We fly fire watches and flood surveys for regional authorities. Our field teams work from clearings and farm tracks, with no runway.
We need an unmanned fixed-wing surveillance aircraft, 60 a year.

1. It carries up to 1.1 kg of payload. That includes our camera block (38 × 34 × 30 mm, 85 g, M2 threads in both sides) and our video processor (110 × 72 × 26 mm, 240 g).
2. It stays up for 2 hours with that payload.
3. It runs on our stock batteries: 11.1 V, 22 Ah, 150 × 45 × 88 mm, 1.22 kg each.
4. The camera sees from straight down to the horizon, ahead and to 120° on either side. It is out of harm's way in a landing.
5. Take-off mass is at most 10.5 kg, since it is launched by hand.
6. Span is at most 4.2 m. Taken apart, no piece is longer than the 2.0 m bed of our vans.
7. It lands on grass. Sinking at 1.5 m/s is routine; 3 m/s happens now and then and must not cost us the camera or the batteries.
8. It bears 4 g in gusts and pull-outs.
9. It works in showers and wet grass, from 0 to 40 °C.
10. Two people put it together in 15 minutes. No electrical connection can be crossed or forgotten.
11. The propeller can be made safe while the electronics stay on.
12. Data reach the ground from 10 km in line of sight.
13. Nose, tail and wing parts can be exchanged singly at our base.
14. Aim for EUR 7,000 each without camera and processor, and EUR 5,000 for all tooling.
15. The maker is a small-series workshop for light plastic and sheet parts. It has no moulds or oven for fibre laminates, and two fitters.

The designer's answer:

### What two hours and 10.5 kg leave

I budget 8.6 kg at take-off. Its pieces add up to 9.4 kg with the full payload, so I size for 9.4 kg (92 N).

Cruise takes about 190 W, an estimate. Two hours need 380 Wh. One stock battery holds 244 Wh, so it takes two, 488 Wh, and uses 78 % of that. In series they give 22.2 V and about 45 A at the motor's full 1,000 W; in parallel the leads and the controller would carry 90 A.

A wing of 3.77 m span, whose 320 mm chord tapers to 264 mm at the tips, has 1.16 m². It stalls near √(2 × 92 / (1.225 × 1.16 × 1.3)) = 10 m/s. Whether a running throw reaches that has to be tested, with the least headwind it needs.

### Layout choices

| Question | Chosen | Rejected | Why |
|---|---|---|---|
| Propeller | in front, above the camera nose | behind the pod | a 457 mm propeller on the tail boom's line would strike a single boom |
| Boom and motor carrier | one 40 mm carbon tube, 1,571 mm | two tubes ending in the pod | the pod's light frame would have to join them |
| Wing | centre of 1.27 m and two panels | two halves | the field joint would sit at the highest bending moment |
| Landing | soft pad under the belly | wheels | a rut catches wheels, and they add drag for two hours |
| Batteries | through a side hatch | from above | the wing would have to come off |

The batteries lie 112 mm behind the leading edge. The aircraft balances at 105 to 124 mm, depending on payload; I estimate the neutral point near 177 mm.

### Wing and tube under 4 g

About 7 kg hangs under the wing. At 4 g each side lifts 137 N at 0.86 m, so the centre sees 118 N·m. The bent joiner there is a 20 × 3 mm tube of 6061-T6 with a section modulus of 597 mm³: 198 MPa against a yield of 276. At the panel joints 84 N × 0.56 m leaves 47 N·m, which is why the field joints are there.

The spars are 22 × 1 mm carbon tubes. Hollowed PVC foam of 60 kg/m³ holds the shape, and glass cloth laid at 45° carries the twist. Cloth wrapped on a core needs no mould.

At 20 m/s the tail can pull with 0.235 m² × 245 Pa × 0.8 = 46 N. Taken at the elevator's hinge, 0.98 m behind the rear cradle, that is 45 N·m on 1,165 mm³, or 39 MPa in the whole tube. Where the leads' socket opens its top, 42 N·m on about 800 mm³ make 53 MPa. Two cradles 225 mm apart clamp and pin it, so it can be changed.

### Landing on a propeller that hangs low

The blade tip clears the skid plane by only 14.5 mm. At 1.5 m/s the aircraft brings 10.6 J. The pad's walls, 13,800 mm² at 0.09 MPa, push back with 1,240 N and stop it in 9 mm. At 3 m/s I expect about 25 mm and a 28 g peak, and an upright blade would strike. The motor therefore has an index sensor, and the controller parks the blades level.

Plywood planks and keels take the pad's load through the pod's 1.1 mm shell to the battery floor and bulkheads.

### Getting the camera to see the horizon

Stowed, the tilt axis lies 17 mm above the housing's rim. A lead-screw slide lowers the head by 42 mm, which puts the lenses 25 mm under the rim. A fixed head at that height would land with its ball only 59 mm above the skid plane; stowed it has 101 mm.

Four silicone isolators of 1.1 N/mm, in series with the arm, put the 260 g head at 20 Hz, well below the propeller's shake.

### What each axis needs and gets

Air loads are for full throw at 20 m/s, with a hinge coefficient of 0.2. A servo may hold a third of its stall torque.

| Axis | Needs | Holds / peak |
|---|---|---|
| Propeller, static | 39 A × 0.0318 N·m/A = 1.24 N·m | 0.8 / 1.4 N·m |
| Aileron | 0.49 N·m | 0.72 / 2.17 N·m |
| Elevator | 0.43 N·m | 0.43 / 1.30 N·m |
| Rudder | 0.08 N·m | 0.47 / 1.40 N·m |
| Camera lift, 0.32 kg | 3 N; 13 N at 4 g | 10 / 25 N |
| Pan | about 0.01 N·m | 0.05 / 0.1 N·m |
| Tilt | under 0.01 N·m | 0.03 / 0.05 N·m |

The propeller runs above its continuous torque only in launch and climb. Its 45 N of thrust goes through the motor's aluminium mount into the tube. The tilt axis runs on its motor and a 686 ball bearing.

### Pieces for 60 aircraft without moulds

EUR 5,000 of tooling rules out injection moulds. It has to cover forming tools and jigs, which aren't priced yet.

| Pieces | Material | Process | What it asks of the shape |
|---|---|---|---|
| Pod shells, battery lid | ASA | vacuum formed | draft, round corners, bond lines that allow for uneven walls |
| Payload bay, turret housing, wing roots, saddles, cradles | ASA | filament printed | a flat face to stand on, few overhangs |
| Bulkheads, floors, keels, payload tray | plywood | laser cut, varnished | flat parts with tabs |
| Wing and tail cores | PVC foam | routed | pockets open to one side, closed by a skin |
| Control surfaces | PVC foam | sawn from bevelled strip; ailerons then hollowed and closed by a skin | constant section |
| Wing and tail laminates | glass cloth, epoxy | wrapped by hand | a dart where the leading edge kinks |
| Belly pad and skin | expanded polypropylene, aramid cloth | routed; stretched over a form | one hollow from above |
| Wing joiners | 6061-T6 | bent, hard-anodised | one bend, 250 mm radius |
| Motor mount, propeller adapter | 6061-T6, 7075-T6 | turned, drilled | round bodies |
| Lift arm | 5052-H32 | laser cut, bent | one bend |

Motor, servos, radios, autopilot, gimbal motors, slide, connectors and carbon tubes are bought.

### Leads that plug themselves in

Wing, tail, battery and payload connectors mate as their parts go on. Those in the pod, boom and fin saddle float in rubber collars, and pins guide the centre wing before its plugs meet. Tail leads run inside the boom to one socket sunk in its top, so the finished boom slides through the pod. Two 3 mm hoses lead from the pitot probe to the airspeed sensor in the right panel.

A red plug on the left side breaks the motor's supply only. The data antenna stands on the boom, away from battery and motor.

### Building it and taking it apart

The plywood frame is built on the bench with its electronics, then bonded between the pod's halves. The boom slides in and is clamped. The motor is plugged on at the tube's mouth.

In the field come fin, tailplane, centre wing (four M5 bolts), panels, batteries, lid and propeller. Each servo comes out on its own tray with enough lead to unplug it. Two screws hold an aileron servo's tray, the inboard one 13 mm ahead of the servo's shaft and the outboard one 22 mm. At 13 mm the outboard screw would lie on the edge of the arm's opening and lose about half its head's seat; a tray that works loose can cost an aileron and bring the aircraft down on someone. At 22 mm the whole head bears, with 2.7 mm of tray between it and the opening.

### Check against the brief

| Need | Verdict |
|---|---|
| Payload 1.1 kg | met; included in the 9.4 kg, and balance stays ahead of the neutral point |
| 2 hours | to be tested; 78 % of the charge at an estimated 190 W |
| Stock batteries | met, two; their 150 × 90 × 88 mm go into 150.6 × 92.2 × 88.6 mm |
| View | partly met: it reaches 120° each side; missed ahead under power, where it looks through the turning propeller up to about 58° either side; the pod blocks about 23° either side of straight astern |
| Mass 10.5 kg | met by calculation, 9.4 kg, but 0.8 kg over my budget |
| Hand launch | to be tested; thrust is 0.49 of the weight |
| Span 4.2 m; pieces 2.0 m | met, 3.77 m and 1.68 m |
| Landings | to be tested at both speeds; a 25 mm crush leaves the stowed ball 76 mm above flat ground |
| 4 g | to be tested; the joiner holds by calculation, tubes and bonds need a load test |
| Showers, 0 to 40 °C | to be tested; the pod is sealed against splashes, not waterproof; the turret's opening and the lead windows behind it still need seals |
| 15 minutes | to be tested |
| No connection crossed or forgotten | met; connectors are keyed and mate with their parts. In the field only the red motor plug goes in by hand, and without it the propeller doesn't turn |
| Propeller made safe | met |
| 10 km link | to be tested |
| Parts exchanged singly | met; for the nose, the belly pad's screws come out first |
| 60 a year, two fitters | not shown; the hours per aircraft have to be worked out |
| Cost | not costed; formed shells, printed parts, wrapped foam and stock tubes serve it, but pieces, hours and tools must be priced before release |

Weak spots that stay open:
- The blades cross the camera's view ahead. For a clear look the controller also parks them level on command in a glide, which costs height; is that enough for your fire watches? If not, I have to work out another place for the propeller, which the model doesn't have.
- Every landing on grass relies on the propeller parking: even at 1.5 m/s an upright blade keeps only 5.5 mm. I have to work out a deeper pad or a second way to park it.
- The elevator servo has no holding margin at full throw. It needs a shorter arm or a stronger servo, which the model doesn't have yet.
- The lift arm is backed over only 22 mm of its width at its screws. At 28 g the lift's 0.32 kg pulls with 88 N, and its drive peaks at 25 N: the arm's bending and the screw's static hold must be calculated, or a latch added for the stowed head.

design.py (build123d, millimetres) builds the pieces and their assembly, and ends with product, the parts list, where each made piece names the folder of its shop programs. Its other words: bodies: what moves as one, the first standing still; joins: how the copies of a body hold; joints: a tree, each at 0 in the pose drawn; stops: copies that meet at the end of a range; loops: pins that close a linkage; cables: drawn only; order: each copy with the way it comes from, and how far; show: about six seconds of the product at work; carries: the load of its use; yearly: how many are made in a year; spec: the ratings, loads, sizes and flows of such a product; drives: what moves each axis; tools: tool points with their payload; balances: it walks, flies, swims or balances. Part 1 of 5:

FILE: design.py
"""Talon 120 fixed-wing surveillance UAV. x forward from the wing's leading edge, y to the left wing, z up from the skid."""
import functools
import math

from build123d import *


GLUE = 0.1  # bond line
DRAWN_BOND = 0.25  # bond line inside the drawn walls of formed sheet, whose thickness scatters
SLIP = 0.2  # play a side between printed pieces
PRINT_WALL = 1.4
PLY = 3
CENTRE_HOLE = 1.5  # depth, in slender turned pieces
CLEAR = {2: 2.4, 3: 3.4, 4: 4.5, 5: 5.5}  # clearance holes
INSERT = {3: 4, 4: 6, 5: 7}  # length of the heat-set inserts
FLOAT, COLLAR_T = 2, 4  # web and thickness of the rubber collars in which blind-mating connectors float

# Flying surfaces are routed structural PVC foam, 60 kg/m3, in a laminate of glass cloth laid at 45 degrees in epoxy, which also seals their ends.
WING_CLOTH, TAIL_CLOTH, RESIN, DART = 0.15, 0.1, 0.05, 1.2

# Wing: a flat-bottomed section of 10 per cent. In twist it has 270 N m2 at the root and 180 at the tip; the ailerons work up to 55 m/s
CHORD, ROOT_THICK, TIP_THICK, TIP_LE, TE = 320, 33, 28, -56, 1.5
NOSE_HEIGHT, NOSE_RUN, BROW, NOSE_ANGLE, ROOF_ANGLE = 0.3, 30, 19, 38, 12  # share of the thickness; where the flat underside may be cut; length and slopes of the tangents
CREST_R, ROOF_R, BROW_R, NOSE_R, CHIN_R = 450, 220, 50, 5, 19
WING_Z, ROOT_WIDTH, DIHEDRAL, KINK = 270, 53, 3.6, 2
CENTRE_LENGTH, PANEL_RIB, PANEL_LENGTH, TAPER_Y, TIP_CAP = 580, 6, 1240, 420, 12
AILERON_X, AILERON_THICK, AILERON_SPAN, AILERON_WEDGE = -215, 20, (190, 1102), 22
AILERON_Y, AILERON_Z = sum(AILERON_SPAN) / 2, AILERON_THICK - 4.5
AILERON_HINGES = (-420, -140, 140, 420)  # from the horn
AILERON_SKIN, AILERON_BAY_FRONT, AILERON_BAY_R = (-78, -10), -14, 5.5  # behind the hinge line
AILERON_BAYS = [(hand * (10 + 110 * k), hand * (115 + 110 * k)) for hand in (1, -1) for k in range(4)]  # from the horn
AILERON_TERRACES = [(-27, 13), (-39, 11), (-50, 9), (-62, 7), (-73, 5)]  # rear edge and depth
SKIN, ROOF, TERRACE, BAY_R = 2, 2.5, 2, 8.5  # bottom skin, least roof over a bay, step and corner of a bay
SKIN_FRONT, BAY_FRONT, PITOT_BLOCK = 19, 24, 38  # behind the leading edge; a panel's first bay leaves a block for the pitot bush
CENTRE_SKIN_REAR, CENTRE_BAY_REAR, PANEL_SKIN_REAR, PANEL_BAY_REAR = -278, -272, -206, -200
CENTRE_BAYS = [(10 + 113 * k, 118 + 113 * k) for k in range(5)]
SERVO_BAY = (586, 660)
PANEL_BAYS = [*((10 + 114 * k, 118 + 114 * k) for k in range(5)), SERVO_BAY, *((668 + 113 * k, 775 + 113 * k) for k in range(5))]
SPAR_X, SPAR_D, JOINER_D, PANEL_SPAR = -96, 22, 20, 900
SPAR_Z = SKIN + GLUE + SPAR_D / 2
CENTRE_JOINER_LEG, PANEL_JOINER_LEG, JOINER_BEND_R, LOCK_Y, JOINER_PIN_Y = 170, 110, 250, 60, 90
JOINER_WALL, JOINER_CHAMFER, LOCK_WELL, CENTRE_SPAR_FROM = 3, 1, 8, 16  # 200 MPa in the centre joiner at 4 g
STRIP_X, STRIP_W, STRIP_T = -190, 6, 1  # the rear spar's cap, on the underside
LEAD_X, LEAD_W, LEAD_DEPTH, PLUG_Z = -160, 22, 16, 10  # way for the servo lead
PIN_X, PIN_Z, PIN_D, PIN_WAY, WING_PLUG = -235, 8, 5, (10, 12), (20, 8)  # incidence pin
RIB_WINDOWS = [(-46, -16), (-80, -51), (-144, -112), (-225, -176)]
ROOT_FRONT, ROOT_CELLS = -5.5, [(-82, -24.5), (-184, -110), (-234.5, -186), (-290, -249.5)]
PITOT_Y, PITOT_D, PITOT_OUT, PITOT_IN, PITOT_Z = 22, 4, 280, 24, 9.3
BUSH_D, BUSH_X, BUSH_SCREW, BUSH_SCREW_X = 10, (-PITOT_BLOCK, 8), 2, 4
BUSH_NOTCH = (14, 7)  # in the core's nose, under the laminate: width, depth
PITOT_SHANK, BARB, BARB_Y, HOSE_D = 6.5, (1.6, 5), 1.6, 3  # both hoses pass side by side through the bush
SENSOR, SENSOR_AT, SENSOR_WAY = (18, 24, 8), (-70, -14), ((-82, -50), 20, 22)  # the way from the root: x, length, depth
WING_BOLTS_X, WING_BOLT_Y, WING_BOLT_SEAT, BOLT_WELL, ROOT_DOWEL_Z = (-242, -17), 38, 5, 11, 7
ROOT_PLUG_Y, ROOT_PLUG_LENGTH, GUIDE_PIN, GUIDE_PIN_X = 33, 12, (4, 16, 6), LEAD_X - 18.5  # pin: diameter, length, depth in the root
WING_SEAL_X, WING_SEAL_W = (-254, -13), 3

HINGE_GAP, LEAF_T, SLOT_D, SLOT_BACK, END_GAP, CUTOUT_R = 1.7, 1, 32, 4.5, 2, 4.2
HORN_T, HORN_SLOT, HORN_BITE, EYE_R, EYE_D = 2, (-44, -14), 11.5, 4, 2.2
AILERON_HORN, RUDDER_HORN, ELEVATOR_HORN = -48, -28, 26  # eye from the hinge line
SERVO_AHEAD, PUSHROD = 67, 40
WING_SERVO = dict(stall=1.4, speed=600, back=10, length=40, thick=20, tall=38, lug=7, arm=31, plug=-42, holes=(-5, 5), opening=(38, 22), tray=(SERVO_BAY[0] - AILERON_Y, SERVO_BAY[1] - AILERON_Y), screws_x=(13, 22))  # the outboard screw's head clears the arm's opening
TAIL_SERVO = dict(stall=1.0, speed=600, back=6, length=30, thick=10, tall=35, lug=7, arm=20, plug=-35, holes=(0,), opening=(28, 4), tray=(-52, 12), screws_x=(13, 13))
SERVO_TOP, LUG_Y, LUG_T, TRAY_LAP, TRAY_BACK = -5, -13, 2.5, 3, 25
TRAY_BLOCK = (24, 8, 8)
SERVO_PLUG_X, SERVO_LEAD = -19.8, 1.5  # the servo's connector lies on its tray; thickness of its flat lead
CLEVIS_HALF, CLIP = 2.5, (4, 1.5, 0.4)  # E-clip DIN 6799: outside, groove, thickness

# Tail
TAIL_THICK, TAIL_HINGE_Z, TAIL_WEDGE, TAIL_FLOOR, TAIL_BAY_R = 14, 3, 30, 2, 5.5
TAIL_NOSE_R, TAIL_NOSE_ANGLE, SHOULDER_R = 3, 25, 42
TAIL_SKIN_FRONT, TAIL_BAY_FRONT, TAIL_SPAR_D, TAIL_LEAD_X, TAIL_LEAD_W = 28, 32, 8, 44, 12
ELEVATOR_X, ELEVATOR_CHORD, STAB_Z, STAB_HALF = -1225, 95, 239, 490
STAB_ROOT, STAB_TIP = 214, 75  # leading edge ahead of the hinge line
STAB_SPAR_X, STAB_SPAR_HALF, STAB_BAY_REAR, STAB_SLOT = 28, 400, 14, (23, 18)
STAB_BAYS = [(32, 96), (101, 224), (229, 352), (357, 482)]
ELEVATOR_HINGES, ELEVATOR_Y = (-420, -140, 140, 420), 44
RUDDER_X, RUDDER_CHORD, FIN_Z, FIN_HEIGHT, FIN_ROOT, FIN_TIP, FIN_CORNER = -1032, 66, 279, 367, 257, 118, 9
FIN_SPAR_X, FIN_SPAR, FIN_POST_X, FIN_BAY_REAR = 18, 310, 189, 13
FIN_BAYS = [(10, 74), (79, 168), (173, 262), (267, 354)]
RUDDER_HINGES, RUDDER_Y, RUDDER_FOOT = (30, 180, 330), 62, 4
POST_D, POST_SPIGOT, POST_UP, POST_DOWN, POST_THREAD = 8, 6.9, 45, 54.5, 13
POST_SLEEVE = 11  # keeps the boom's leads away from the posts and their screws
TAIL_PLUG, TAIL_PLUG_LENGTH, TAIL_PLUG_Y, LEAD_HOLE, PLUG_KEY, PLUG_SEAT = (10, 8), 6, 6, 8, (3, 4), (24, 8)

# Tubes and what stands on them
AXIS_Z, TUBE_D, TUBE_WALL = 243, 40, 1
BOOM_X = (-1165, 406)  # one tube from the tail to the motor, clamped in the pod's two cradles
FIN_SADDLE_X, STAB_SADDLE_FRONT, STAB_SCREWS_X, SADDLE_SCREW_X = (-1021, -750), -1023, (-1154, -1130), -998
SADDLE_SCREW_Z, SADDLE_EAR, STAB_SCREW_SEAT, BOOM_PLUG = 4, 22.5, 23, 45
RIVET_X, RIVET_SEAT, RIVET_D, RIVET_LENGTH = -756, 25, 3.2, 10  # ISO 15983, for a grip of 5 to 6.5; keeps the saddle's toe from peeling
MAST_X, MAST_SADDLE, STUB_X, STUB_SADDLE, GPS_X, GPS_HOUSING = -627, (38, 30), -938, (22, 28), -429, (68, 32, 37)
MOTOR_X, MOTOR_D, MOTOR_BASE, MOTOR_LENGTH, MOTOR_PCD, ADAPTER_PCD = 409, 48, 17, 52, 25, 22
MOUNT_PLUG, MOUNT_BORE, MOUNT_PILOT, MOUNT_VENT, MOUNT_SCREW_X = 20, 31.5, 12, 7, 397
ADAPTER_FLANGE, ADAPTER_HUB, ADAPTER_SEAT, ADAPTER_STUD = (30, 4), (16, 20), (8, 30), (6, 54)  # diameter, where it ends
MOTOR_SHAFT, ADAPTER_BORE, ADAPTER_PILOT, ADAPTER_RELIEF = 6, 6.03, 6, (4.6, 2)
PHASE_HOLE, PHASE_HOLE_X, PHASE_PLUG, PHASE_PLUG_X, PHASE_LENGTH = 20, 16, (14, 9), 366, 12
PORT, PORT_X, PORT_R, HARNESS_PLUG, HARNESS_FACE, HARNESS_HOOD = (46, 15), -205, 2, (40, 10), 13, 13  # the boom's socket is sunk in its top
PROP_D, PROP_PITCH, PROP_HUB, PROP_ANGLE = 457, 203, 12, -10

POD_HALF, POD_Z, POD_R, POD_WALL, POD_X = 53, (64, 269), 6, 1.1, (-255, -5)
DRAFT, TRIM_R = 1.5, 7.2  # of top and bottom, from the seam; inside corners of the trim lines
STERN = [(-255, 53, 64, 269, 6), (-267, 52.4, 66, 269, 10), (-288, 48, 77, 269, 16), (-310, 40, 94, 268.5, 21), (-332, 28, 117, 267, 20), (-350, 16, 146, 261, 13), (-361, 6, 182, 252, 4.5)]  # x, half width, bottom, top, corner
BOW, HUMP_Z, HUMP_R, SOCKET_X, SOCKET_BLEND, STERN_BLEND = 46, 306, 18, (-378, 124), 8, 3
SOCKET_R = TUBE_D / 2 + SLIP + POD_WALL
JOINT_X, NOSE_TOP = 45, 196
TOP_OPENING, BOTTOM_OPENING = (-252, -5, 46), (-215, -30, 30)  # from x, to x, half width
LID_AT, LID, LID_T, LID_INSET, GASKET = (-128.5, 164), (240, 134), 1.3, 10, (1.2, 0.8)  # gasket: free, and squeezed down to its M4 washers
BLISTER, BLISTER_RISE, BLISTER_SLOPES, BLISTER_R = (200, 100), 14, (35, 15), 8
HATCH, HATCH_R, HATCH_FRAME = (202, 104), 7.5, 3
BULKHEADS_X, FLOOR_Z, DECK_Z, TAB = (-253, -9), 112, 211, 20
CRADLE_LENGTH, CRADLE_HALF, CAP_SCREW_Y, CAP_HALF, CAP_EAR, SPLIT = 16, 45, 26, 30.5, 5, 0.5
HARNESS_WAY, CRADLE_TAB = ((24, 41), (218, 231)), (14, 24)
KEEL_Y, KEEL_TABS_X, KEEL_HOLE = 34, (-186, -90), 24
SEAM_STRIP, SEAM_BOND, STERN_STRIP_END = (12, 3), 0.18, (-338, 130)  # width and depth; x, z
PACK, HOUSING_X, HOUSING_HALF, HOUSING_H, EAR, LEAD_ROOM, COVER_T = (150, 45, 88), (-204, -34.6), 47.5, 90, (24, 34), 16, 1  # the pack at its largest
EAR_CHAMFER = 4  # the housing's ear passes the hatch's corner with 1.5 to spare
BATTERY_PLUG_AT, BATTERY_SCREW_AT, POWER_PLUG = (-217, 160), (-220, 124), (11, 24)  # x, z
BALANCE_AT, BALANCE_PLUG, FUSE, FUSE_Z, DOCK_TAB = (-197, 134), (8, 26), (6, 24, 12), 158, ((-227, -213), 6)
ARMING_AT, SWITCH_AT, CONTROLLER_AT = (-21, 160), (-228, 140), (19, 128)  # on the left side: x, z
SWITCH_GRIP = POD_WALL + GLUE / 2  # the flat side of a shell is drawn least thin
CONTROLLER, CONTROLLER_DEPTH, SINK, SINK_T, FIN_RISE, SINK_SCREW = (32, 70), 14, (40, 94), 2, 8, 41  # its fins stand in the slipstream: 0.7 W/K
SCREEN_D, SCREEN_T = 28, 0.3
VENT_D, POD_VENTS, BAY_VENTS = 20, ((-70, 240), (-222, 240)), ((262, 165), (125, 165))  # inlet and outlet on the left side
SCOOP_X, SCOOP, SCOOP_FLANGE, SCOOP_WALL = (-22, 14), (26, 11), 4, 1.2
GUIDE_Y, GUIDE_H, GUIDE_TAB, LEDGE = (-6, 46), 10, 40, 6
KEEPERS_X, KEEPER_HALF = (-168, -80), 42
AUTOPILOT, AUTOPILOT_AT, PAD_T, RECEIVER, RECEIVER_AT = (64, 28, 14), (-125, -32.5), 3, (36, 18, 10), (-50, -39)
RADIO, RADIO_AT, TRANSMITTER_AT, REGULATOR, REGULATOR_AT = (57, 30, 13), (-203, 35), (-120, 35), (43, 16, 10), (-52, 33)
GPS, PROCESSOR, PROCESSOR_X, DRIVE_REGULATOR_AT = (44, 26, 9), (110, 72, 26), 225, (128, 35)
# Sockets in the units: 2.54 servo plugs of 3 A, JST GH of 1 A a contact, XT30 and MMCX. Each servo has a servo socket; the 5 V supply has two contacts a pole
SOCKET_DEPTH, SERVO_3, GH_4, GH_6, GH_8, XT30, MMCX = 4, (8.5, 3.5), (8, 4.5), (10.5, 4.5), (13, 4.5), (10.6, 5.6), (4.5, 4.5)  # width, height
BOARD, BOARD_X, BOARD_INSET, SPACER = (110, 66, 1.6), -110, 4.5, 8
BOARD_CORNER, BOARD_POLES, MODULES_X, HEADERS_X, HEADER_Y, SWITCH_HEADER = 3, (10.4, 17.6), (-26, 28), (-40, -8, 28, 39, 11), -28, (1, -10.5)
FRAME_X, FRAME_SCREW, BAY_MOUTH = (26, 81), (66, 34), 2.4
BELLY, BELLY_HALF = [(0, -158, 212), (36, -249, 237), (POD_Z[0], -251, 238.5)], (47.5, 52.5)  # z, from x, to x
BELLY_EDGE, BELLY_WALL, BELLY_SCREWS_X, BELLY_SCREW_Y = 10, 0.4, (-228, 68), 18
BELLY_POCKETS = [((-212, -130), 30), ((-150, 54), 9), ((82, 205), 9)]  # x, floor
POCKET_HALF, POCKET_R, AIR_WAY, RIM_SQUEEZE = 37, 8.5, (8.5, 40), 0.3  # air way: half width, floor between the pockets
PLANK_X, PLANK_HALF, PLANK_R, PLANK_WINDOWS, PLANK_WINDOW_Y = (-244, 230), 43, 9, ((-208, -180), (-18, 52), (84, 140), (148, 204)), (8, 32)
KEY_HOLE, BELLY_PLUG, FLOOR_WEB = 9, (9.6, 12), (28, 88)  # web: where it meets floor and wall

# Payload module
CHIN = (BELLY[-1][2], 272)
BAY_END, TURRET_X, TURRET_R, TURRET_Z, OPENING_D = 300, 381, 63, (116, 198), 117
NECK_Z, TURRET_EDGE, END_WALL = 117, 12, 2
LUG, TURRET_SCREW, LEAD_WINDOW = (15, 10, 5), (291, 39), ((25, 39), (140, 180))  # the turret housing's four lugs reach back into the bay; screw: x, y
TRAY_Z, CASSETTE_X, CASSETTE_SCREW, PAYLOAD_PLUG_Z = 126, FRAME_X[1] + 4, (46, 165), 150
# The head is drawn stowed for landing. Lowered by the stroke, its lenses lie 25 under the housing's rim and see the horizon
STROKE, SLIDE_Z, SLIDE_END, SLIDE_BASE, SLIDE_HALF, SLIDE_DEPTH, SLIDE_SCREW_Y = 42, (120, 193.5), 7, (2, 20), 11, 14, 16
ARM_T, ARM_HALF, ARM_LEG, ARM_SCREW, ARM_WINDOW = 3, 32, 20, (6, 11), 44  # screw: from the middle, under the arm
ARM_NECK, ARM_DROP = 28, 0.5  # half width of bend and leg, which bear the head in a landing; the arm's top lies under the slide's and clears the roof
# Four isolators of 1.1 N/mm on the arm's 50 N/mm put the head of 260 g at 20 Hz: a tenth of the propeller's shake reaches it in cruise, at 63 Hz
DAMPER, DAMPER_PCD, PLATE_T, PLATE_GAP, PLATE_HUB, PLATE_EAR = (12, 12, 4), 76, 2.5, 5, 19, 14
PAN_MOTOR, TILT_MOTOR, PAN_PCD, TILT_PCD, TILT_PILOT = (35, 14), (26, 14), 19, 14, (8, 1.5)
DRUM_D, DRUM_TOP, DRUM_RIM, BALL_R, BALL_HALF, BALL_Z, BALL_WALL, BALL_LIP = 112, 2.1, 15, 32, 24, 133, 1.8, 2
CAMERA, CAMERA_SCREWS, LENSES = (38, 34, 30), [(-15, 10), (15, -10)], [(-9.5, 14), (9.5, 12)]  # lenses: along the tilt axis, diameter
CHEEK, IDLE_CHEEK, IDLE_CHEEK_Y, BEARING, BEARING_SEAT = 3, 9, -27, (6, 13, 5), 13.03
PIVOT, PIVOT_FLANGE, PIVOT_PCD, PIVOT_FLOAT = (21, 7.5, 4), 1.5, 14.5, 0.8  # flange, shank, bore; it centres on the bearing before it is screwed tight
ARM_Z = SLIDE_Z[1] - ARM_DROP - ARM_T
PAN_Z, EAR_Z = ARM_Z - PLATE_GAP - PLATE_T, ARM_Z - DAMPER[1] - PLATE_T  # undersides of the gimbal plate's hub and ears


# ---- Features that many pieces share

def cos(angle):
    return math.cos(math.radians(angle))


def sin(angle):
    return math.sin(math.radians(angle))


def tan(angle):
    return math.tan(math.radians(angle))


def block(xs, ys, zs, mode=Mode.ADD):
    """A box between two values on each axis."""
    with Locations((sum(xs) / 2, sum(ys) / 2, sum(zs) / 2)):
        Box(*(abs(b - a) for a, b in (xs, ys, zs)), mode=mode)


def round_bar(d, start, end, mode=Mode.ADD):
    way = Vector(end) - Vector(start)
    with Locations(Plane(start, z_dir=way)):
        Cylinder(d / 2, way.length, align=(Align.CENTER, Align.CENTER, Align.MIN), mode=mode)


def bore(d, start, end):
    round_bar(d, start, end, Mode.SUBTRACT)


def along_y(y):
    """The plane across the span at y, with the piece's x and z as its axes; extrude by a negative amount to go toward +y."""
    return Plane.XZ.offset(-y)


def outline(corners, plane=Plane.XY):
    """A sketch through corners (u, v) or (u, v, radius)."""
    with BuildSketch(plane) as sketch:
        Polygon(*[c[:2] for c in corners], align=None)
        if sketch.faces()[0].normal_at().Z < 0:
            Polygon(*[c[:2] for c in corners[::-1]], align=None, mode=Mode.REPLACE)
        for u, v, *radius in corners:
            if radius and radius[0]:
                fillet(sketch.vertices().sort_by_distance((u, v, 0))[0], radius[0])
    return sketch.sketch


def rectangle(us, vs, radius=0):
    return [(us[0], vs[0], radius), (us[1], vs[0], radius), (us[1], vs[1], radius), (us[0], vs[1], radius)]


def about(centre, size, radius=0):
    return rectangle(*[(c - s / 2, c + s / 2) for c, s in zip(centre, size)], radius)


def prism(corners, zs, mode=Mode.ADD):
    extrude(outline(corners, Plane.XY.offset(zs[0])), zs[1] - zs[0], mode=mode)


def prism_y(corners, ys, mode=Mode.ADD):
    """corners are (x, z)."""
    extrude(outline(corners, along_y(ys[0])), ys[0] - ys[1], mode=mode)


def prism_x(corners, xs, mode=Mode.ADD):
    """corners are (y, z)."""
    extrude(outline(corners, Plane.YZ.offset(xs[0])), xs[1] - xs[0], mode=mode)


def turned(profile, mode=Mode.ADD):
    """Revolves corners (radius, z) about z."""
    revolve(outline(profile, Plane.XZ), Axis.Z, mode=mode)


def centre_hole(top):
    """Corners of the tailstock's 60 degree seat in an end face."""
    return [(0, top - CENTRE_HOLE), (CENTRE_HOLE * math.tan(math.pi / 6), top)]


def circle_of(pcd, count=4, start=45):
    return [(pcd / 2 * cos(start + 360 * k / count), pcd / 2 * sin(start + 360 * k / count)) for k in range(count)]


def insert_hole(size, mouth, way, beyond=2):
    """The hole of a heat-set insert, with room under it for the screw's tip."""
    bore(size + 1, mouth, Vector(mouth) + Vector(way) * (INSERT[size] + beyond))


def countersunk(size, mouth, way, depth):
    """A hole for an ISO 10642 screw."""
    bore(CLEAR[size], mouth, Vector(mouth) + Vector(way) * depth)
    with Locations(Plane(mouth, z_dir=way)):
        Cone(1.12 * size, size / 2, 0.62 * size, align=(Align.CENTER, Align.CENTER, Align.MIN), mode=Mode.SUBTRACT)


def mirrored(part, plane=Plane.XZ):
    with BuildPart() as other:
        add(mirror(part, plane, mode=Mode.PRIVATE))
    return other.part


def tube(d, inside, start, end):
    with BuildPart() as part:
        round_bar(d, start, end)
        bore(inside, start, end)
    return part.part


def bezier(points, t):
    while len(points) > 1:
        points = [tuple(u + (v - u) * t for u, v in zip(a, b)) for a, b in zip(points, points[1:])]
    return points[0]


def rounded(corners, stretch=1):
    """Corners (x, z, radius) as a chain of lines and Bezier arcs. On a swept edge the arcs are longer in x by stretch."""
    points = [Vector(x / stretch, z) for x, z, _ in corners]
    chain = [[points[0]]]
    for before, corner, after, (_, _, radius) in zip(points, points[1:], points[2:], corners[1:]):
        back, on = (before - corner).normalized(), (after - corner).normalized()
        turn = 180 - back.get_angle(on)
        reach, handle = radius * tan(turn / 2), radius * (tan(turn / 2) - 4 / 3 * tan(turn / 4))
        arc = [corner + back * reach, corner + back * handle, corner + on * handle, corner + on * reach]
        chain[-1].append(arc[0])
        chain += [arc, [arc[-1]]]
    chain[-1].append(points[-1])
    return [[(p.X * stretch, p.Y) for p in curve] for curve in chain]


def beside(corners, by, stretch=1):
    """Corners (x, z, radius) that run clockwise, moved outward."""
    points = [Vector(x / stretch, z) for x, z, _ in corners]
    normals = [Vector(a.Y - b.Y, b.X - a.X).normalized() for a, b in zip(points, points[1:])]
    moved = [p + (n + m) * (by / (1 + n.dot(m))) for p, n, m in zip(points, [normals[0], *normals], [*normals, normals[-1]])]
    return [(p.X * stretch, p.Y, radius + by) for p, (_, _, radius) in zip(moved, corners)]


def section(curves, y):
    """The sketch of a chain of lines and Bezier curves (x, z), closed by a line, at a station of the span."""
    with BuildSketch(along_y(y)) as sketch:
        with BuildLine():
            for points in (*curves, [curves[-1][-1], curves[0][0]]):
                Line(*points) if len(points) == 2 else Bezier(*points)
        make_face()
    return sketch.sketch


def laminate(thick, corners_at, spans, cuts, stretch=1, bridge=None, nose_hole=None):
    """Cloth round a core whose section at y is corners_at(y). Its spans hang together on the underside, up to x = bridge.
    cuts: (corners in plan, heights); nose_hole: (y, z, size)."""
    with BuildPart() as cloth:
        for ys in spans:
            bands = []
            for y in ys:
                inner, outer = (rounded(beside(corners_at(y), by, stretch), stretch) for by in (RESIN, RESIN + thick))
                bands.append(section([*inner, [inner[-1][-1], outer[-1][-1]], *(curve[::-1] for curve in outer[::-1])], y))
            loft(bands, ruled=True)
        for (_, y0), (y1, _) in zip(spans, spans[1:]):
            rear, under, _ = corners_at(y0)[-1]
            block((rear, bridge), (y0, y1), (under - RESIN - thick, under - RESIN))
        for corners, zs in cuts:
            prism(corners, zs, Mode.SUBTRACT)
        if nose_hole:
            prism_x(about(nose_hole[:2], nose_hole[2:] * 2), (-NOSE_R, NOSE_R), Mode.SUBTRACT)
    return cloth.part


def spar_seat(x, z, d, ys, open_z):
    """A round-bottomed channel along y for a bonded spar, open toward open_z."""
    with BuildSketch(along_y(ys[0])) as seat:
        with Locations((x, (z + open_z) / 2)):
            Rectangle(d + 2 * GLUE, abs(z - open_z))
        with Locations((x, z)):
            Circle(d / 2 + GLUE)
    extrude(seat.sketch, ys[0] - ys[1], mode=Mode.SUBTRACT)


def hinge_slots(x, z, stations):
    """Saw cuts for the hinges' fixed leaves, ahead of the hinge line at x, z."""
    with Locations(*[(x - SLOT_BACK, y, z) for y in stations]):
        Cylinder(SLOT_D / 2, LEAF_T, mode=Mode.SUBTRACT)


def floating_seat(size, face, depth):
    """Behind a face whose y points out: a pocket for a connector's collar, with a shoulder to stop on and room for the connector to shift."""
    with Locations(face):
        for room, deep in ((2 * FLOAT + GLUE, COLLAR_T), (FLOAT, depth)):
            Box(size[0] + room, deep, size[1] + room, align=(Align.CENTER, Align.MAX, Align.CENTER), mode=Mode.SUBTRACT)


def collar(size):
    with BuildPart() as part:
        prism_y(about((0, 0), [s + 2 * FLOAT for s in size], 1), (-COLLAR_T, 0))
        prism_y(about((0, 0), size), (-COLLAR_T, 0), Mode.SUBTRACT)
    return part.part


def make_power_collar():
    return collar(POWER_PLUG)


def make_payload_collar():
    return collar(WING_PLUG)


def make_tail_collar():
    return collar(TAIL_PLUG)


# ---- Wing. Each piece lies with its underside on z = 0 and its span along y; the right ones are mirrored

def wing_corners(le=0, thick=ROOT_THICK):
    """From the trailing edge over the top, round the nose and back. Only what lies ahead of the hinge line tapers."""
    slope, (nose_x, nose_z) = (AILERON_THICK - TE) / (CHORD + AILERON_X), (le + NOSE_R / sin(NOSE_ANGLE) - NOSE_R, NOSE_HEIGHT * thick)
    brow_x, brow_z = nose_x - BROW * cos(NOSE_ANGLE), nose_z + BROW * sin(NOSE_ANGLE)
    return [(-CHORD, TE, 0), ((thick - TE) / slope - CHORD, thick, CREST_R), (brow_x - (thick - brow_z) / tan(ROOF_ANGLE), thick, ROOF_R),
            (brow_x, brow_z, BROW_R), (nose_x, nose_z, NOSE_R), (nose_x - nose_z / tan(NOSE_ANGLE), 0, CHIN_R), (-CHORD, 0, 0)]


def aerofoil(le=0, thick=ROOT_THICK):
    return rounded(wing_corners(le, thick))


def taper(y):
    """Leading edge and thickness of the outer panel at y."""
    share = max(0, (y - TAPER_Y) / (PANEL_LENGTH - TAPER_Y))
    return TIP_LE * share, ROOT_THICK + (TIP_THICK - ROOT_THICK) * share


def upper_side(le=0, thick=ROOT_THICK):
    return [bezier(curve, k / 200) for curve in aerofoil(le, thick)[:7] for k in range(201)]


def height(x):
    return min(upper_side(), key=lambda p: abs(p[0] - x))[1]


def terraces(ys, rear, le=0, thick=ROOT_THICK, front=BAY_FRONT):
    """A lightening bay as nested pockets (corners, depth) that step up under the curved roof."""
    pockets, top = {}, upper_side(le, thick)
    for k in range(13):
        depth = ROOT_THICK - ROOF - k * TERRACE
        xs = [x for x, z in top if z >= depth + ROOF]
        if xs and max(xs) - min(xs) > 3 * BAY_R:
            pockets.setdefault((max(math.ceil(min(xs)), rear), min(math.floor(max(xs)), math.floor(le) - front)), depth)
    return [(rectangle(xs, ys, BAY_R), depth) for xs, depth in pockets.items()][::-1]


def centre_bays():
    return [terraces(ys, CENTRE_BAY_REAR) for ys in CENTRE_BAYS]


def panel_bays():
    return [terraces(ys, PANEL_BAY_REAR, *taper(ys[1]), PITOT_BLOCK if ys[0] < PITOT_Y else BAY_FRONT) for ys in PANEL_BAYS]


def panel_plan(rear, inset=0):
    """What the bottom skin covers, from the line x = rear forward."""
    front = -SKIN_FRONT - inset
    return [(rear, 0), (front, 0), (front, TAPER_Y), (TIP_LE + front, PANEL_LENGTH), (rear, PANEL_LENGTH)]


def aileron_cutout():
    (y0, y1), x = AILERON_SPAN, AILERON_X + HINGE_GAP
    return [(-CHORD - 10, y0), (x, y0, CUTOUT_R), (x, y1, CUTOUT_R), (-CHORD - 10, y1)]


def pin_way():
    return about((PIN_X, CENTRE_LENGTH - 4), (PIN_WAY[0], 30), 4.2)


@functools.cache
def make_left_centre_core():
    with BuildPart() as core:
        extrude(section(aerofoil(), 0), CENTRE_LENGTH, dir=(0, 1, 0))
        block((CENTRE_SKIN_REAR, -SKIN_FRONT), (0, CENTRE_LENGTH), (0, SKIN), Mode.SUBTRACT)
        for bay in centre_bays():
            for corners, depth in bay:
                prism(corners, (0, depth), Mode.SUBTRACT)
        spar_seat(SPAR_X, SPAR_Z, SPAR_D, (0, CENTRE_LENGTH), 0)
        block((LEAD_X - LEAD_W / 2, LEAD_X + LEAD_W / 2), (0, CENTRE_LENGTH), (0, LEAD_DEPTH), Mode.SUBTRACT)
        prism(pin_way(), (0, PIN_WAY[1]), Mode.SUBTRACT)
    return core.part


def make_right_centre_core():
    return mirrored(make_left_centre_core())


def make_centre_skin():
    with BuildPart() as skin:
        block((CENTRE_SKIN_REAR + GLUE, -SKIN_FRONT - GLUE), (0, CENTRE_LENGTH), (0, SKIN))
        bore(LOCK_WELL, (SPAR_X, CENTRE_LENGTH + PLY - LOCK_Y, 0), (SPAR_X, CENTRE_LENGTH + PLY - LOCK_Y, SKIN))
    return skin.part


@functools.cache
def make_left_panel_core():
    with BuildPart() as core:
        loft([section(aerofoil(*taper(y)), y) for y in (0, TAPER_Y, PANEL_LENGTH)], ruled=True)
        prism(aileron_cutout(), (0, ROOT_THICK), Mode.SUBTRACT)
        prism(panel_plan(PANEL_SKIN_REAR - GLUE), (0, SKIN), Mode.SUBTRACT)
        for bay in panel_bays():
            for corners, depth in bay:
                prism(corners, (0, depth), Mode.SUBTRACT)
        spar_seat(SPAR_X, SPAR_Z, SPAR_D, (0, PANEL_SPAR + 20), 0)
        block((LEAD_X - LEAD_W / 2, LEAD_X + LEAD_W / 2), (0, SERVO_BAY[0] + 20), (0, LEAD_DEPTH), Mode.SUBTRACT)
        hinge_slots(AILERON_X, AILERON_Z, [AILERON_Y + y for y in AILERON_HINGES])
    return core.part


def sensor_way():
    return rectangle(SENSOR_WAY[0], (-SENSOR_WAY[1], BAY_R + 1), BAY_R)


def bush_notch():
    """Gives the drill a flat face to start on; it is filled with resin round the bush."""
    (inboard, outboard), rear = (way * BUSH_NOTCH[0] / 2 - PITOT_Y for way in (1, -1)), -BUSH_NOTCH[1]
    return [(10, inboard), (rear, inboard, CUTOUT_R), (rear, outboard, CUTOUT_R), (10, outboard)]


def make_right_panel_core():
    with BuildPart() as core:
        add(mirrored(make_left_panel_core()))
        prism(bush_notch(), (0, ROOT_THICK), Mode.SUBTRACT)
        bore(BUSH_D + 2 * GLUE, (0, -PITOT_Y, PITOT_Z), (BUSH_X[0] - 2, -PITOT_Y, PITOT_Z))
        prism(sensor_way(), (0, SENSOR_WAY[2]), Mode.SUBTRACT)
    return core.part


def make_panel_skin():
    with BuildPart() as skin:
        prism(panel_plan(PANEL_SKIN_REAR, GLUE), (0, SKIN))
        with Locations((AILERON_X + SERVO_AHEAD, AILERON_Y, SKIN / 2)):
            tray_window(WING_SERVO)
    return skin.part


def centre_cloth(hand):
    lock = about((SPAR_X, hand * (CENTRE_LENGTH + PLY - LOCK_Y)), (LOCK_WELL, LOCK_WELL), 3)
    return dict(thick=WING_CLOTH, corners_at=lambda y: wing_corners(), spans=[sorted((0, hand * CENTRE_LENGTH))], cuts=[(lock, (-1, 1))])


def panel_cloth(hand):
    """A dart at the start of the taper lets it wrap round the kink in the leading edge."""
    spans = sorted(sorted(hand * y for y in ys) for ys in ((0, TAPER_Y - DART / 2), (TAPER_Y + DART / 2, PANEL_LENGTH)))
    aileron = rectangle((-CHORD - 10, AILERON_X + HINGE_GAP), [hand * y for y in AILERON_SPAN])
    hatch = [(AILERON_X + SERVO_AHEAD + x, hand * (AILERON_Y + y)) for x, y, _ in rectangle(*tray_plan(WING_SERVO, SLIP))]
    return dict(thick=WING_CLOTH, corners_at=lambda y: wing_corners(*taper(abs(y))), spans=spans, cuts=[(aileron, (-1, ROOT_THICK)), (hatch, (-1, 1))],
                bridge=-NOSE_RUN, nose_hole=(-PITOT_Y, PITOT_Z, BUSH_D + 2 * GLUE) if hand < 0 else None)


def make_left_centre_laminate():
    return laminate(**centre_cloth(1))


def make_right_centre_laminate():
    return laminate(**centre_cloth(-1))


def make_left_panel_laminate():
    return laminate(**panel_cloth(1))


def make_right_panel_laminate():
    return laminate(**panel_cloth(-1))


def rib_openings(ys):
    """Lightening windows and the spar's hole."""
    for x0, x1 in RIB_WINDOWS:
        prism_y([(x0, 4, 3), (x1, 4, 3), (x1, height(x1) - 4, 3), (x0, height(x0) - 4, 3)], ys, Mode.SUBTRACT)
    bore(SPAR_D + 2 * GLUE, (SPAR_X, ys[0], SPAR_Z), (SPAR_X, ys[1], SPAR_Z))


def joint_openings(ys, pin_play):
    """The connector's window and the incidence pin's hole."""
    block(*[(c - s / 2 - GLUE, c + s / 2 + GLUE) for c, s in zip((LEAD_X, sum(ys) / 2, PLUG_Z), (WING_PLUG[0], ys[1] - ys[0], WING_PLUG[1]))], Mode.SUBTRACT)
    bore(PIN_D + pin_play, (PIN_X, ys[0], PIN_Z), (PIN_X, ys[1], PIN_Z))


def make_joint_rib():
    with BuildPart() as rib:
        extrude(section(aerofoil(), 0), PLY, dir=(0, 1, 0))
        rib_openings((0, PLY))
        joint_openings((0, PLY), SLIP)
    return rib.part


@functools.cache
def make_left_panel_rib():
    """A wedge that takes up the kink between centre wing and panel."""
    with BuildPart() as rib:
        extrude(section(aerofoil(), 0), 2 * PANEL_RIB, dir=(0, -1, 0))
        rib_openings((-2 * PANEL_RIB, 0))
        with Locations(Pos(0, -PANEL_RIB, SPAR_Z) * Rot(-KINK, 0, 0) * Pos(0, 0, -SPAR_Z)):
            block((-2 * CHORD, CHORD), (-3 * PANEL_RIB, 0), (-ROOT_THICK, 2 * ROOT_THICK), Mode.SUBTRACT)
            joint_openings((-1, 2 * PANEL_RIB), GLUE)
    return rib.part


def make_right_panel_rib():
    return mirrored(make_left_panel_rib())


@functools.cache
def make_left_tip_cap():
    def shrunk(fullness, inset):
        """The tip's section, flattened about its chord and shortened at both ends."""
        def moved(x, z):
            share = (x + CHORD) / (CHORD + TIP_LE)
            chord = TE / 2 + share * (NOSE_HEIGHT * TIP_THICK - TE / 2)
            return x + inset * (1 - 2 * share), z if x == -CHORD else chord + fullness * (z - chord)
        return [[moved(*p) for p in curve] for curve in aerofoil(TIP_LE, TIP_THICK)]

    with BuildPart() as cap:
        loft([section(shrunk(fullness, inset), share * TIP_CAP) for share, fullness, inset in ((0, 1, 0), (0.4, 0.94, 0.6), (0.75, 0.76, 2.5), (1, 0.45, 6))])
        mouth = [(-262, 3), (-78, 3), (-78, 17), (-140, 25), (AILERON_X, 17), (-262, 8.5)]
        ridge = [(-255, 5), (-85, 10), (-85, 10.6), (-140, 14), (AILERON_X, 9), (-255, 5.6)]
        loft([outline(mouth, along_y(0)), outline(ridge, along_y(TIP_CAP - 2))], mode=Mode.SUBTRACT)
    return cap.part


def make_right_tip_cap():
    return mirrored(make_left_tip_cap())


@functools.cache
def make_left_wing_root():
    """Half of the centre wing's middle, from the aircraft's centre plane to the foam; bolted to the pod."""
    with BuildPart() as root:
        extrude(section(aerofoil(), 0), ROOT_WIDTH, dir=(0, 1, 0))
        cheeks = ((ROOT_FRONT, HUMP_Z - WING_Z, HUMP_R), (SPAR_X, ROOT_THICK - 1, 2))
        loft([outline([(0, 10), (ROOT_WIDTH - 0.5, 10), (ROOT_WIDTH - 0.5, top, r), (0, top)], Plane.YZ.offset(x)) for x, top, r in cheeks])
        for x0, x1 in ROOT_CELLS:
            roof = [(x, height(x) - PRINT_WALL) for x in (x1 + (x0 - x1) * k / 5 for k in range(6))]
            prism_y([(x0, PRINT_WALL), (x1, PRINT_WALL), *roof], (PRINT_WALL, ROOT_WIDTH), Mode.SUBTRACT)
        with Locations(Pos(0, ROOT_WIDTH, 0) * Rot(DIHEDRAL, 0, 0)):
            round_bar(SPAR_D + 3.4, (SPAR_X, -ROOT_WIDTH - 5, SPAR_Z), (SPAR_X, -10, SPAR_Z))
            bore(SPAR_D + 2 * GLUE, (SPAR_X, -ROOT_WIDTH - 5, SPAR_Z), (SPAR_X, 5, SPAR_Z))
            block((-2 * CHORD, CHORD), (0, 10), (-1, 2 * ROOT_THICK), Mode.SUBTRACT)
        block((-CHORD, ROOT_FRONT), (0, ROOT_WIDTH), (-10, 2 * ROOT_THICK), Mode.INTERSECT)
        block((-NOSE_RUN, ROOT_FRONT), (0, ROOT_WIDTH - 2.5), (0, 10))  # foot on the front cradle
        block((ROOT_FRONT - TRIM_R, 0), (ROOT_WIDTH - 2.5, ROOT_WIDTH), (0, TRIM_R), Mode.SUBTRACT)
        (long, wide), y, roof = WING_PLUG, ROOT_PLUG_Y, ROOT_PLUG_LENGTH + PRINT_WALL
        prism_x([(y - wide / 2 - 2 - roof, 0), (y - wide / 2 - 2, roof), (y + wide / 2, roof), (y + wide / 2, 0)], (ROOT_CELLS[1][0], LEAD_X + long / 2 + 2))  # boss for the plug and its guide pin, open outboard
        prism(about((LEAD_X, y), (long + 2 * GLUE, wide + 2 * GLUE)), (0, ROOT_PLUG_LENGTH), Mode.SUBTRACT)
        prism([(LEAD_X - long / 2 - GLUE, y + wide / 2), (LEAD_X + long / 2 + GLUE, y + wide / 2), (LEAD_X, TOP_OPENING[2])], (0, PRINT_WALL), Mode.SUBTRACT)  # a gable, for the printer
        bore(GUIDE_PIN[0] + GLUE, (GUIDE_PIN_X, y, 0), (GUIDE_PIN_X, y, GUIDE_PIN[2]))
        bore(CLEAR[3], (WING_BOLTS_X[0], 0, ROOT_DOWEL_Z), (WING_BOLTS_X[0], 4, ROOT_DOWEL_Z))  # for the dowel between the halves
        for x in WING_BOLTS_X:
            bore(CLEAR[5], (x, WING_BOLT_Y, 0), (x, WING_BOLT_Y, WING_BOLT_SEAT))
            bore(BOLT_WELL, (x, WING_BOLT_Y, WING_BOLT_SEAT), (x, WING_BOLT_Y, 2 * ROOT_THICK))
            shoulder = 0.7 * BOLT_WELL / 2  # a teardrop, for the printer
            prism([(x - shoulder, WING_BOLT_Y + shoulder), (x + shoulder, WING_BOLT_Y + shoulder), (x, WING_BOLT_Y + 2 * shoulder)], (WING_BOLT_SEAT, 2 * ROOT_THICK), Mode.SUBTRACT)
    return root.part


def make_right_wing_root():
    return mirrored(make_left_wing_root())


def make_wing_seal():
    """Sponge under a wing root, squeezed by a quarter on the rim of the pod's opening."""
    with BuildPart() as seal:
        block(WING_SEAL_X, (-WING_SEAL_W / 2, WING_SEAL_W / 2), (-PAD_T, 0))
    return seal.part


def joiner(leg, angle):
    """A tube with one slight bend; the origin is where its legs' axes meet."""
    with BuildPart() as part:
        with BuildLine() as path:
            FilletPolyline((0, -leg, 0), (0, 0, 0), (0, leg * cos(angle), leg * sin(angle)), radius=JOINER_BEND_R)
        with BuildSketch(along_y(-leg)):
            Circle(JOINER_D / 2)
            Circle(JOINER_D / 2 - JOINER_WALL, mode=Mode.SUBTRACT)
        sweep(path=path.line)
        chamfer([face.outer_wire().edge() for face in part.faces().filter_by(GeomType.PLANE)], JOINER_CHAMFER)
    return part.part


def make_centre_joiner():
    return joiner(CENTRE_JOINER_LEG, 2 * DIHEDRAL)


JOINER_PIN = Rot(KINK, 0, 0) * Pos(0, JOINER_PIN_Y, 0)  # sets the joiner's depth and its kink in the panel's spar


def make_panel_joiner():
    with BuildPart() as part:
        add(joiner(PANEL_JOINER_LEG, KINK))
        bore(3, (0, -LOCK_Y, 0), (0, -LOCK_Y, -JOINER_D))
        bore(3 + GLUE, JOINER_PIN.position, (JOINER_PIN * Pos(0, 0, -JOINER_D)).position)
    return part.part


def make_pitot_bush():
    """Bonded through the wing's nose; a set screw holds the probe in it. The hoses are laid through it before the wing is closed, and follow the probe out of it."""
    with BuildPart() as bush:
        add(tube(BUSH_D, PITOT_SHANK + GLUE, (BUSH_X[0], 0, 0), (BUSH_X[1], 0, 0)))
        bore(BUSH_SCREW, (BUSH_SCREW_X, 0, 0), (BUSH_SCREW_X, 0, -BUSH_D))
    return bush.part


# ---- Control surfaces and their linkages. The hinge line is y, just under the upper skin

AILERON = dict(chord=CHORD + AILERON_X, top=AILERON_THICK - AILERON_Z, bottom=-AILERON_Z, tail=-AILERON_Z, wedge=AILERON_WEDGE, eye=AILERON_HORN,
               span=(AILERON_SPAN[0] + END_GAP - AILERON_Y, AILERON_SPAN[1] - END_GAP - AILERON_Y), hinges=AILERON_HINGES, horn_y=0)
TAIL_SECTION = dict(top=TAIL_THICK / 2 - TAIL_HINGE_Z, bottom=-TAIL_THICK / 2 - TAIL_HINGE_Z, tail=-TAIL_HINGE_Z - TE / 2, wedge=TAIL_WEDGE)
ELEVATOR = dict(TAIL_SECTION, chord=ELEVATOR_CHORD, eye=ELEVATOR_HORN, span=(-STAB_HALF, STAB_HALF), hinges=ELEVATOR_HINGES, horn_y=ELEVATOR_Y)
RUDDER = dict(TAIL_SECTION, chord=RUDDER_CHORD, eye=RUDDER_HORN, span=(RUDDER_FOOT, FIN_HEIGHT), hinges=RUDDER_HINGES, horn_y=RUDDER_Y)


def skin_z(surface, side, x):
    """Height of the upper (side 1) or lower skin at x."""
    front, rear = (surface["top"], surface["tail"] + TE) if side > 0 else (surface["bottom"], surface["tail"])
    return front + (front - rear) * x / surface["chord"]


def surface_section(surface):
    """Corners (x, z); a wedge under the hinge gives room to swing."""
    foot = -HINGE_GAP + (surface["bottom"] + 2) * tan(surface["wedge"])
    ends = [(-HINGE_GAP, 1), (-surface["chord"], 1), (-surface["chord"], -1), (foot, -1)]
    return [*((x, skin_z(surface, side, x)) for x, side in ends), (-HINGE_GAP, -2)]


def lay(surface):
    """The skin opposite the horn, to which the slots are parallel: its side, its slope about y and the height of the horn slot's floor."""
    side = 1 if surface["eye"] < 0 else -1
    angle = -math.degrees(math.atan2(skin_z(surface, side, 0) - skin_z(surface, side, -1), 1))
    return side, angle, skin_z(surface, side, 0) * cos(angle) - side * (surface["top"] - surface["bottom"] - HORN_BITE)


def laid(surface, corners):
    """Corners (x, z) in the surface's own axes, in which that skin is level."""
    angle = lay(surface)[1]
    return [(x * cos(angle) - z * sin(angle), x * sin(angle) + z * cos(angle)) for x, z in corners]


def control_surface(surface):
    side, _, floor = lay(surface)
    with BuildPart() as part:
        prism_y(laid(surface, surface_section(surface)), surface["span"])
        with Locations(*[(SLOT_BACK, y, 0) for y in surface["hinges"]]):
            Cylinder(SLOT_D / 2, LEAF_T, mode=Mode.SUBTRACT)
        with BuildSketch(Plane((sum(HORN_SLOT) / 2, surface["horn_y"], floor))):
            SlotOverall(HORN_SLOT[1] - HORN_SLOT[0], HORN_T)
        extrude(amount=-side * AILERON_THICK, mode=Mode.SUBTRACT)
    return part.part


def aileron_bay(ys):
    """Nested pockets (corners, floor) from the upper skin, which is level."""
    return [(rectangle((rear, AILERON_BAY_FRONT), ys, AILERON_BAY_R), AILERON_FACE - depth) for rear, depth in AILERON_TERRACES[::-1]]


AILERON_FACE = laid(AILERON, surface_section(AILERON))[0][1]


def make_aileron():
    with BuildPart() as core:
        add(control_surface(AILERON))
        block(AILERON_SKIN, AILERON["span"], (AILERON_FACE - SKIN, AILERON_FACE + 1), Mode.SUBTRACT)
        for ys in AILERON_BAYS:
            for corners, floor in aileron_bay(ys):
                prism(corners, (floor, AILERON_FACE), Mode.SUBTRACT)
    return core.part


def make_aileron_skin():
    with BuildPart() as skin:
        block((AILERON_SKIN[0] + GLUE, AILERON_SKIN[1] - GLUE), AILERON["span"], (0, SKIN))
    return skin.part


def make_elevator():
    return control_surface(ELEVATOR)


def make_rudder():
    return control_surface(RUDDER)


def surface_cloth(surface, thick):
    """Folded round the trailing edge."""
    (front, *_, foot, _), deep, (side, _, floor) = surface_section(surface), surface["top"] - surface["bottom"], lay(surface)
    apex = -surface["chord"] * deep / (deep - TE)
    corners = [(*corner, radius) for corner, radius in zip(laid(surface, [foot, (apex, skin_z(surface, 1, apex)), front]), (0, TE / 2, 0))]
    slot = rectangle(HORN_SLOT, (surface["horn_y"] - HORN_T / 2 - SLIP, surface["horn_y"] + HORN_T / 2 + SLIP))
    return dict(thick=thick, corners_at=lambda y: corners, spans=[surface["span"]], cuts=[(slot, sorted((floor, floor - side * AILERON_THICK)))])


def make_aileron_laminate():
    return laminate(**surface_cloth(AILERON, WING_CLOTH))


def make_elevator_laminate():
    return laminate(**surface_cloth(ELEVATOR, TAIL_CLOTH))

def make_rudder_laminate():
    return laminate(**surface_cloth(RUDDER, TAIL_CLOTH))


def horn(surface):
    (side, angle, floor), eye = lay(surface), surface["eye"]
    rear, front = HORN_SLOT[0] + HORN_T / 2, HORN_SLOT[1] - HORN_T / 2

    def in_slot(x, z):
        return x * cos(angle) + z * sin(angle), z * cos(angle) - x * sin(angle)

    def proud(x, by):
        return in_slot(x, (skin_z(surface, -side, x) - side * by + x * sin(angle)) / cos(angle))

    with BuildPart() as part:
        prism_y([in_slot(rear, floor), in_slot(front, floor), (*proud(front, 2.5), 2), (2.8, eye + side * 2), (-3, eye - side * 1.5), (*proud(-24, 5), 4), (*proud(rear, 3), 1)], (-HORN_T / 2, HORN_T / 2))
        round_bar(2 * EYE_R, (0, -HORN_T / 2, eye), (0, HORN_T / 2, eye))
        bore(EYE_D, (0, -HORN_T, eye), (0, HORN_T, eye))
    return part.part


def make_aileron_horn():
    return horn(AILERON)


def make_elevator_horn():
    return horn(ELEVATOR)


def make_rudder_horn():
    return horn(RUDDER)


def lug_ends(servo):
    return -servo["back"] - servo["lug"], servo["length"] - servo["back"] + servo["lug"]


def lug_holes(servo):
    rear, front = lug_ends(servo)
    return [(x, z) for x in (rear + 3.2, front - 3.2) for z in servo["holes"]]


def tray_plan(servo, gap=0):
    """About the servo's output shaft, in the plane of its arm."""
    return (-TRAY_BACK - gap, lug_ends(servo)[1] + 1.5 + gap), (servo["tray"][0] - TRAY_LAP - gap, servo["tray"][1] + TRAY_LAP + gap)


def tray_window(servo):
    block(*tray_plan(servo, GLUE), (-SKIN, SKIN), Mode.SUBTRACT)


def tray_screws(servo):
    inset = TRAY_BLOCK[1] / 2 + GLUE
    return [(servo["screws_x"][0], servo["tray"][0] + inset), (servo["screws_x"][1], servo["tray"][1] - inset)]


def make_tray_block():
    """Bonded to a rib of the servo's bay."""
    with BuildPart() as part:
        prism(about((0, 0), TRAY_BLOCK[:2], 1), (0, TRAY_BLOCK[2]))
        insert_hole(3, (0, 0, 0), (0, 0, 1))
    return part.part


def servo_tray(servo):
    """Screwed flush into the skin; the servo's lugs are screwed to its two posts."""
    half, (rear, front), face = servo["thick"] / 2, lug_ends(servo), LUG_Y - LUG_T
    with BuildPart() as tray:
        block(*tray_plan(servo), (-half - SKIN, -half))
        for xs in ((rear - 0.5, rear + servo["lug"] - 0.3), (front - servo["lug"] + 0.3, front + 0.5)):
            block(xs, (face - 10, face), (-half, half))
        for x, z in lug_holes(servo):
            bore(2.3, (x, face, z), (x, face - 10, z))
        prism(about((0, 0), servo["opening"], servo["opening"][1] / 2 - 0.1), (-half - SKIN, -half), Mode.SUBTRACT)
        for x, y in tray_screws(servo):
            countersunk(3, (x, y, -half - SKIN), (0, 0, 1), SKIN)
    return tray.part


def make_left_servo_tray():
    return servo_tray(WING_SERVO)


def make_right_servo_tray():
    return mirrored(servo_tray(WING_SERVO))


def make_tail_servo_tray():
    return servo_tray(TAIL_SERVO)


# ---- Tail. Cores have the hinge line at x = 0 and the span along y; saddles have the boom's axis as x

def tail_corners(le, stretch):
    half, nose = TAIL_THICK / 2, le + stretch * (TAIL_NOSE_R / sin(TAIL_NOSE_ANGLE) - TAIL_NOSE_R)
    shoulder = nose - stretch * half / tan(TAIL_NOSE_ANGLE)
    return [(HINGE_GAP, half, 0), (shoulder, half, SHOULDER_R), (nose, 0, TAIL_NOSE_R), (shoulder, -half, SHOULDER_R), (HINGE_GAP, -half, 0)]


def tail_sections(tail):
    return [(y, rounded(tail_corners(le, tail["stretch"]), tail["stretch"])) for y, le in tail["stations"]]


def stab_le(y):
    return STAB_ROOT + (STAB_TIP - STAB_ROOT) * abs(y) / STAB_HALF


def fin_le(y):
    return FIN_ROOT + (FIN_TIP - FIN_ROOT) * y / FIN_HEIGHT


def tail_bay(ys, rear, le, most=math.inf):
    return [(rear, ys[0], TAIL_BAY_R), *((min(round(le(y)) - TAIL_BAY_FRONT, most), y, TAIL_BAY_R) for y in ys), (rear, ys[1], TAIL_BAY_R)]


STAB = dict(side=1, stretch=math.hypot(1, (STAB_ROOT - STAB_TIP) / STAB_HALF), stations=[(y, stab_le(y)) for y in (-STAB_HALF, 0, STAB_HALF)], hinges=ELEVATOR_HINGES,
            bays=[tail_bay((hand * y0, hand * y1), STAB_BAY_REAR, stab_le) for hand in (1, -1) for y0, y1 in STAB_BAYS],
            skin=[(y, stab_le(y) - TAIL_SKIN_FRONT) for y in (-STAB_HALF, 0, STAB_HALF)],
            spar=(STAB_SPAR_X, (-STAB_SPAR_HALF - 10, STAB_SPAR_HALF + 10)), lead=(STAB_SLOT[0] - 8, STAB_BAYS[0][0] + 12))
FIN = dict(side=-1, stretch=math.hypot(1, (FIN_ROOT - FIN_TIP) / FIN_HEIGHT),
           stations=[(0, FIN_ROOT), (FIN_HEIGHT - FIN_CORNER, fin_le(FIN_HEIGHT - FIN_CORNER)), (FIN_HEIGHT, FIN_TIP - FIN_CORNER)], hinges=RUDDER_HINGES,
           bays=[tail_bay(ys, FIN_BAY_REAR, fin_le, FIN_POST_X - 10 if ys[0] < POST_UP else FIN_ROOT) for ys in FIN_BAYS],
           skin=[(y, fin_le(y) - TAIL_SKIN_FRONT - FIN_CORNER * y / FIN_HEIGHT / 2) for y in (0, FIN_HEIGHT)],
           spar=(FIN_SPAR_X, (0, FIN_SPAR + 15)), lead=(-8, FIN_BAYS[0][0] + 12))


def skin_plan(tail, gap=0):
    return [(HINGE_GAP, tail["skin"][0][0]), *((x - gap, y) for y, x in tail["skin"]), (HINGE_GAP, tail["skin"][-1][0])]


def lead_way(tail):
    return rectangle((TAIL_LEAD_X - TAIL_LEAD_W / 2, TAIL_LEAD_X + TAIL_LEAD_W / 2), tail["lead"], TAIL_BAY_R - 0.3)


def stab_slot():
    half, rear = STAB_SLOT
    return [(STAB_ROOT + 10, -half), (rear, -half, TAIL_BAY_R), (rear, half, TAIL_BAY_R), (STAB_ROOT + 10, half)]
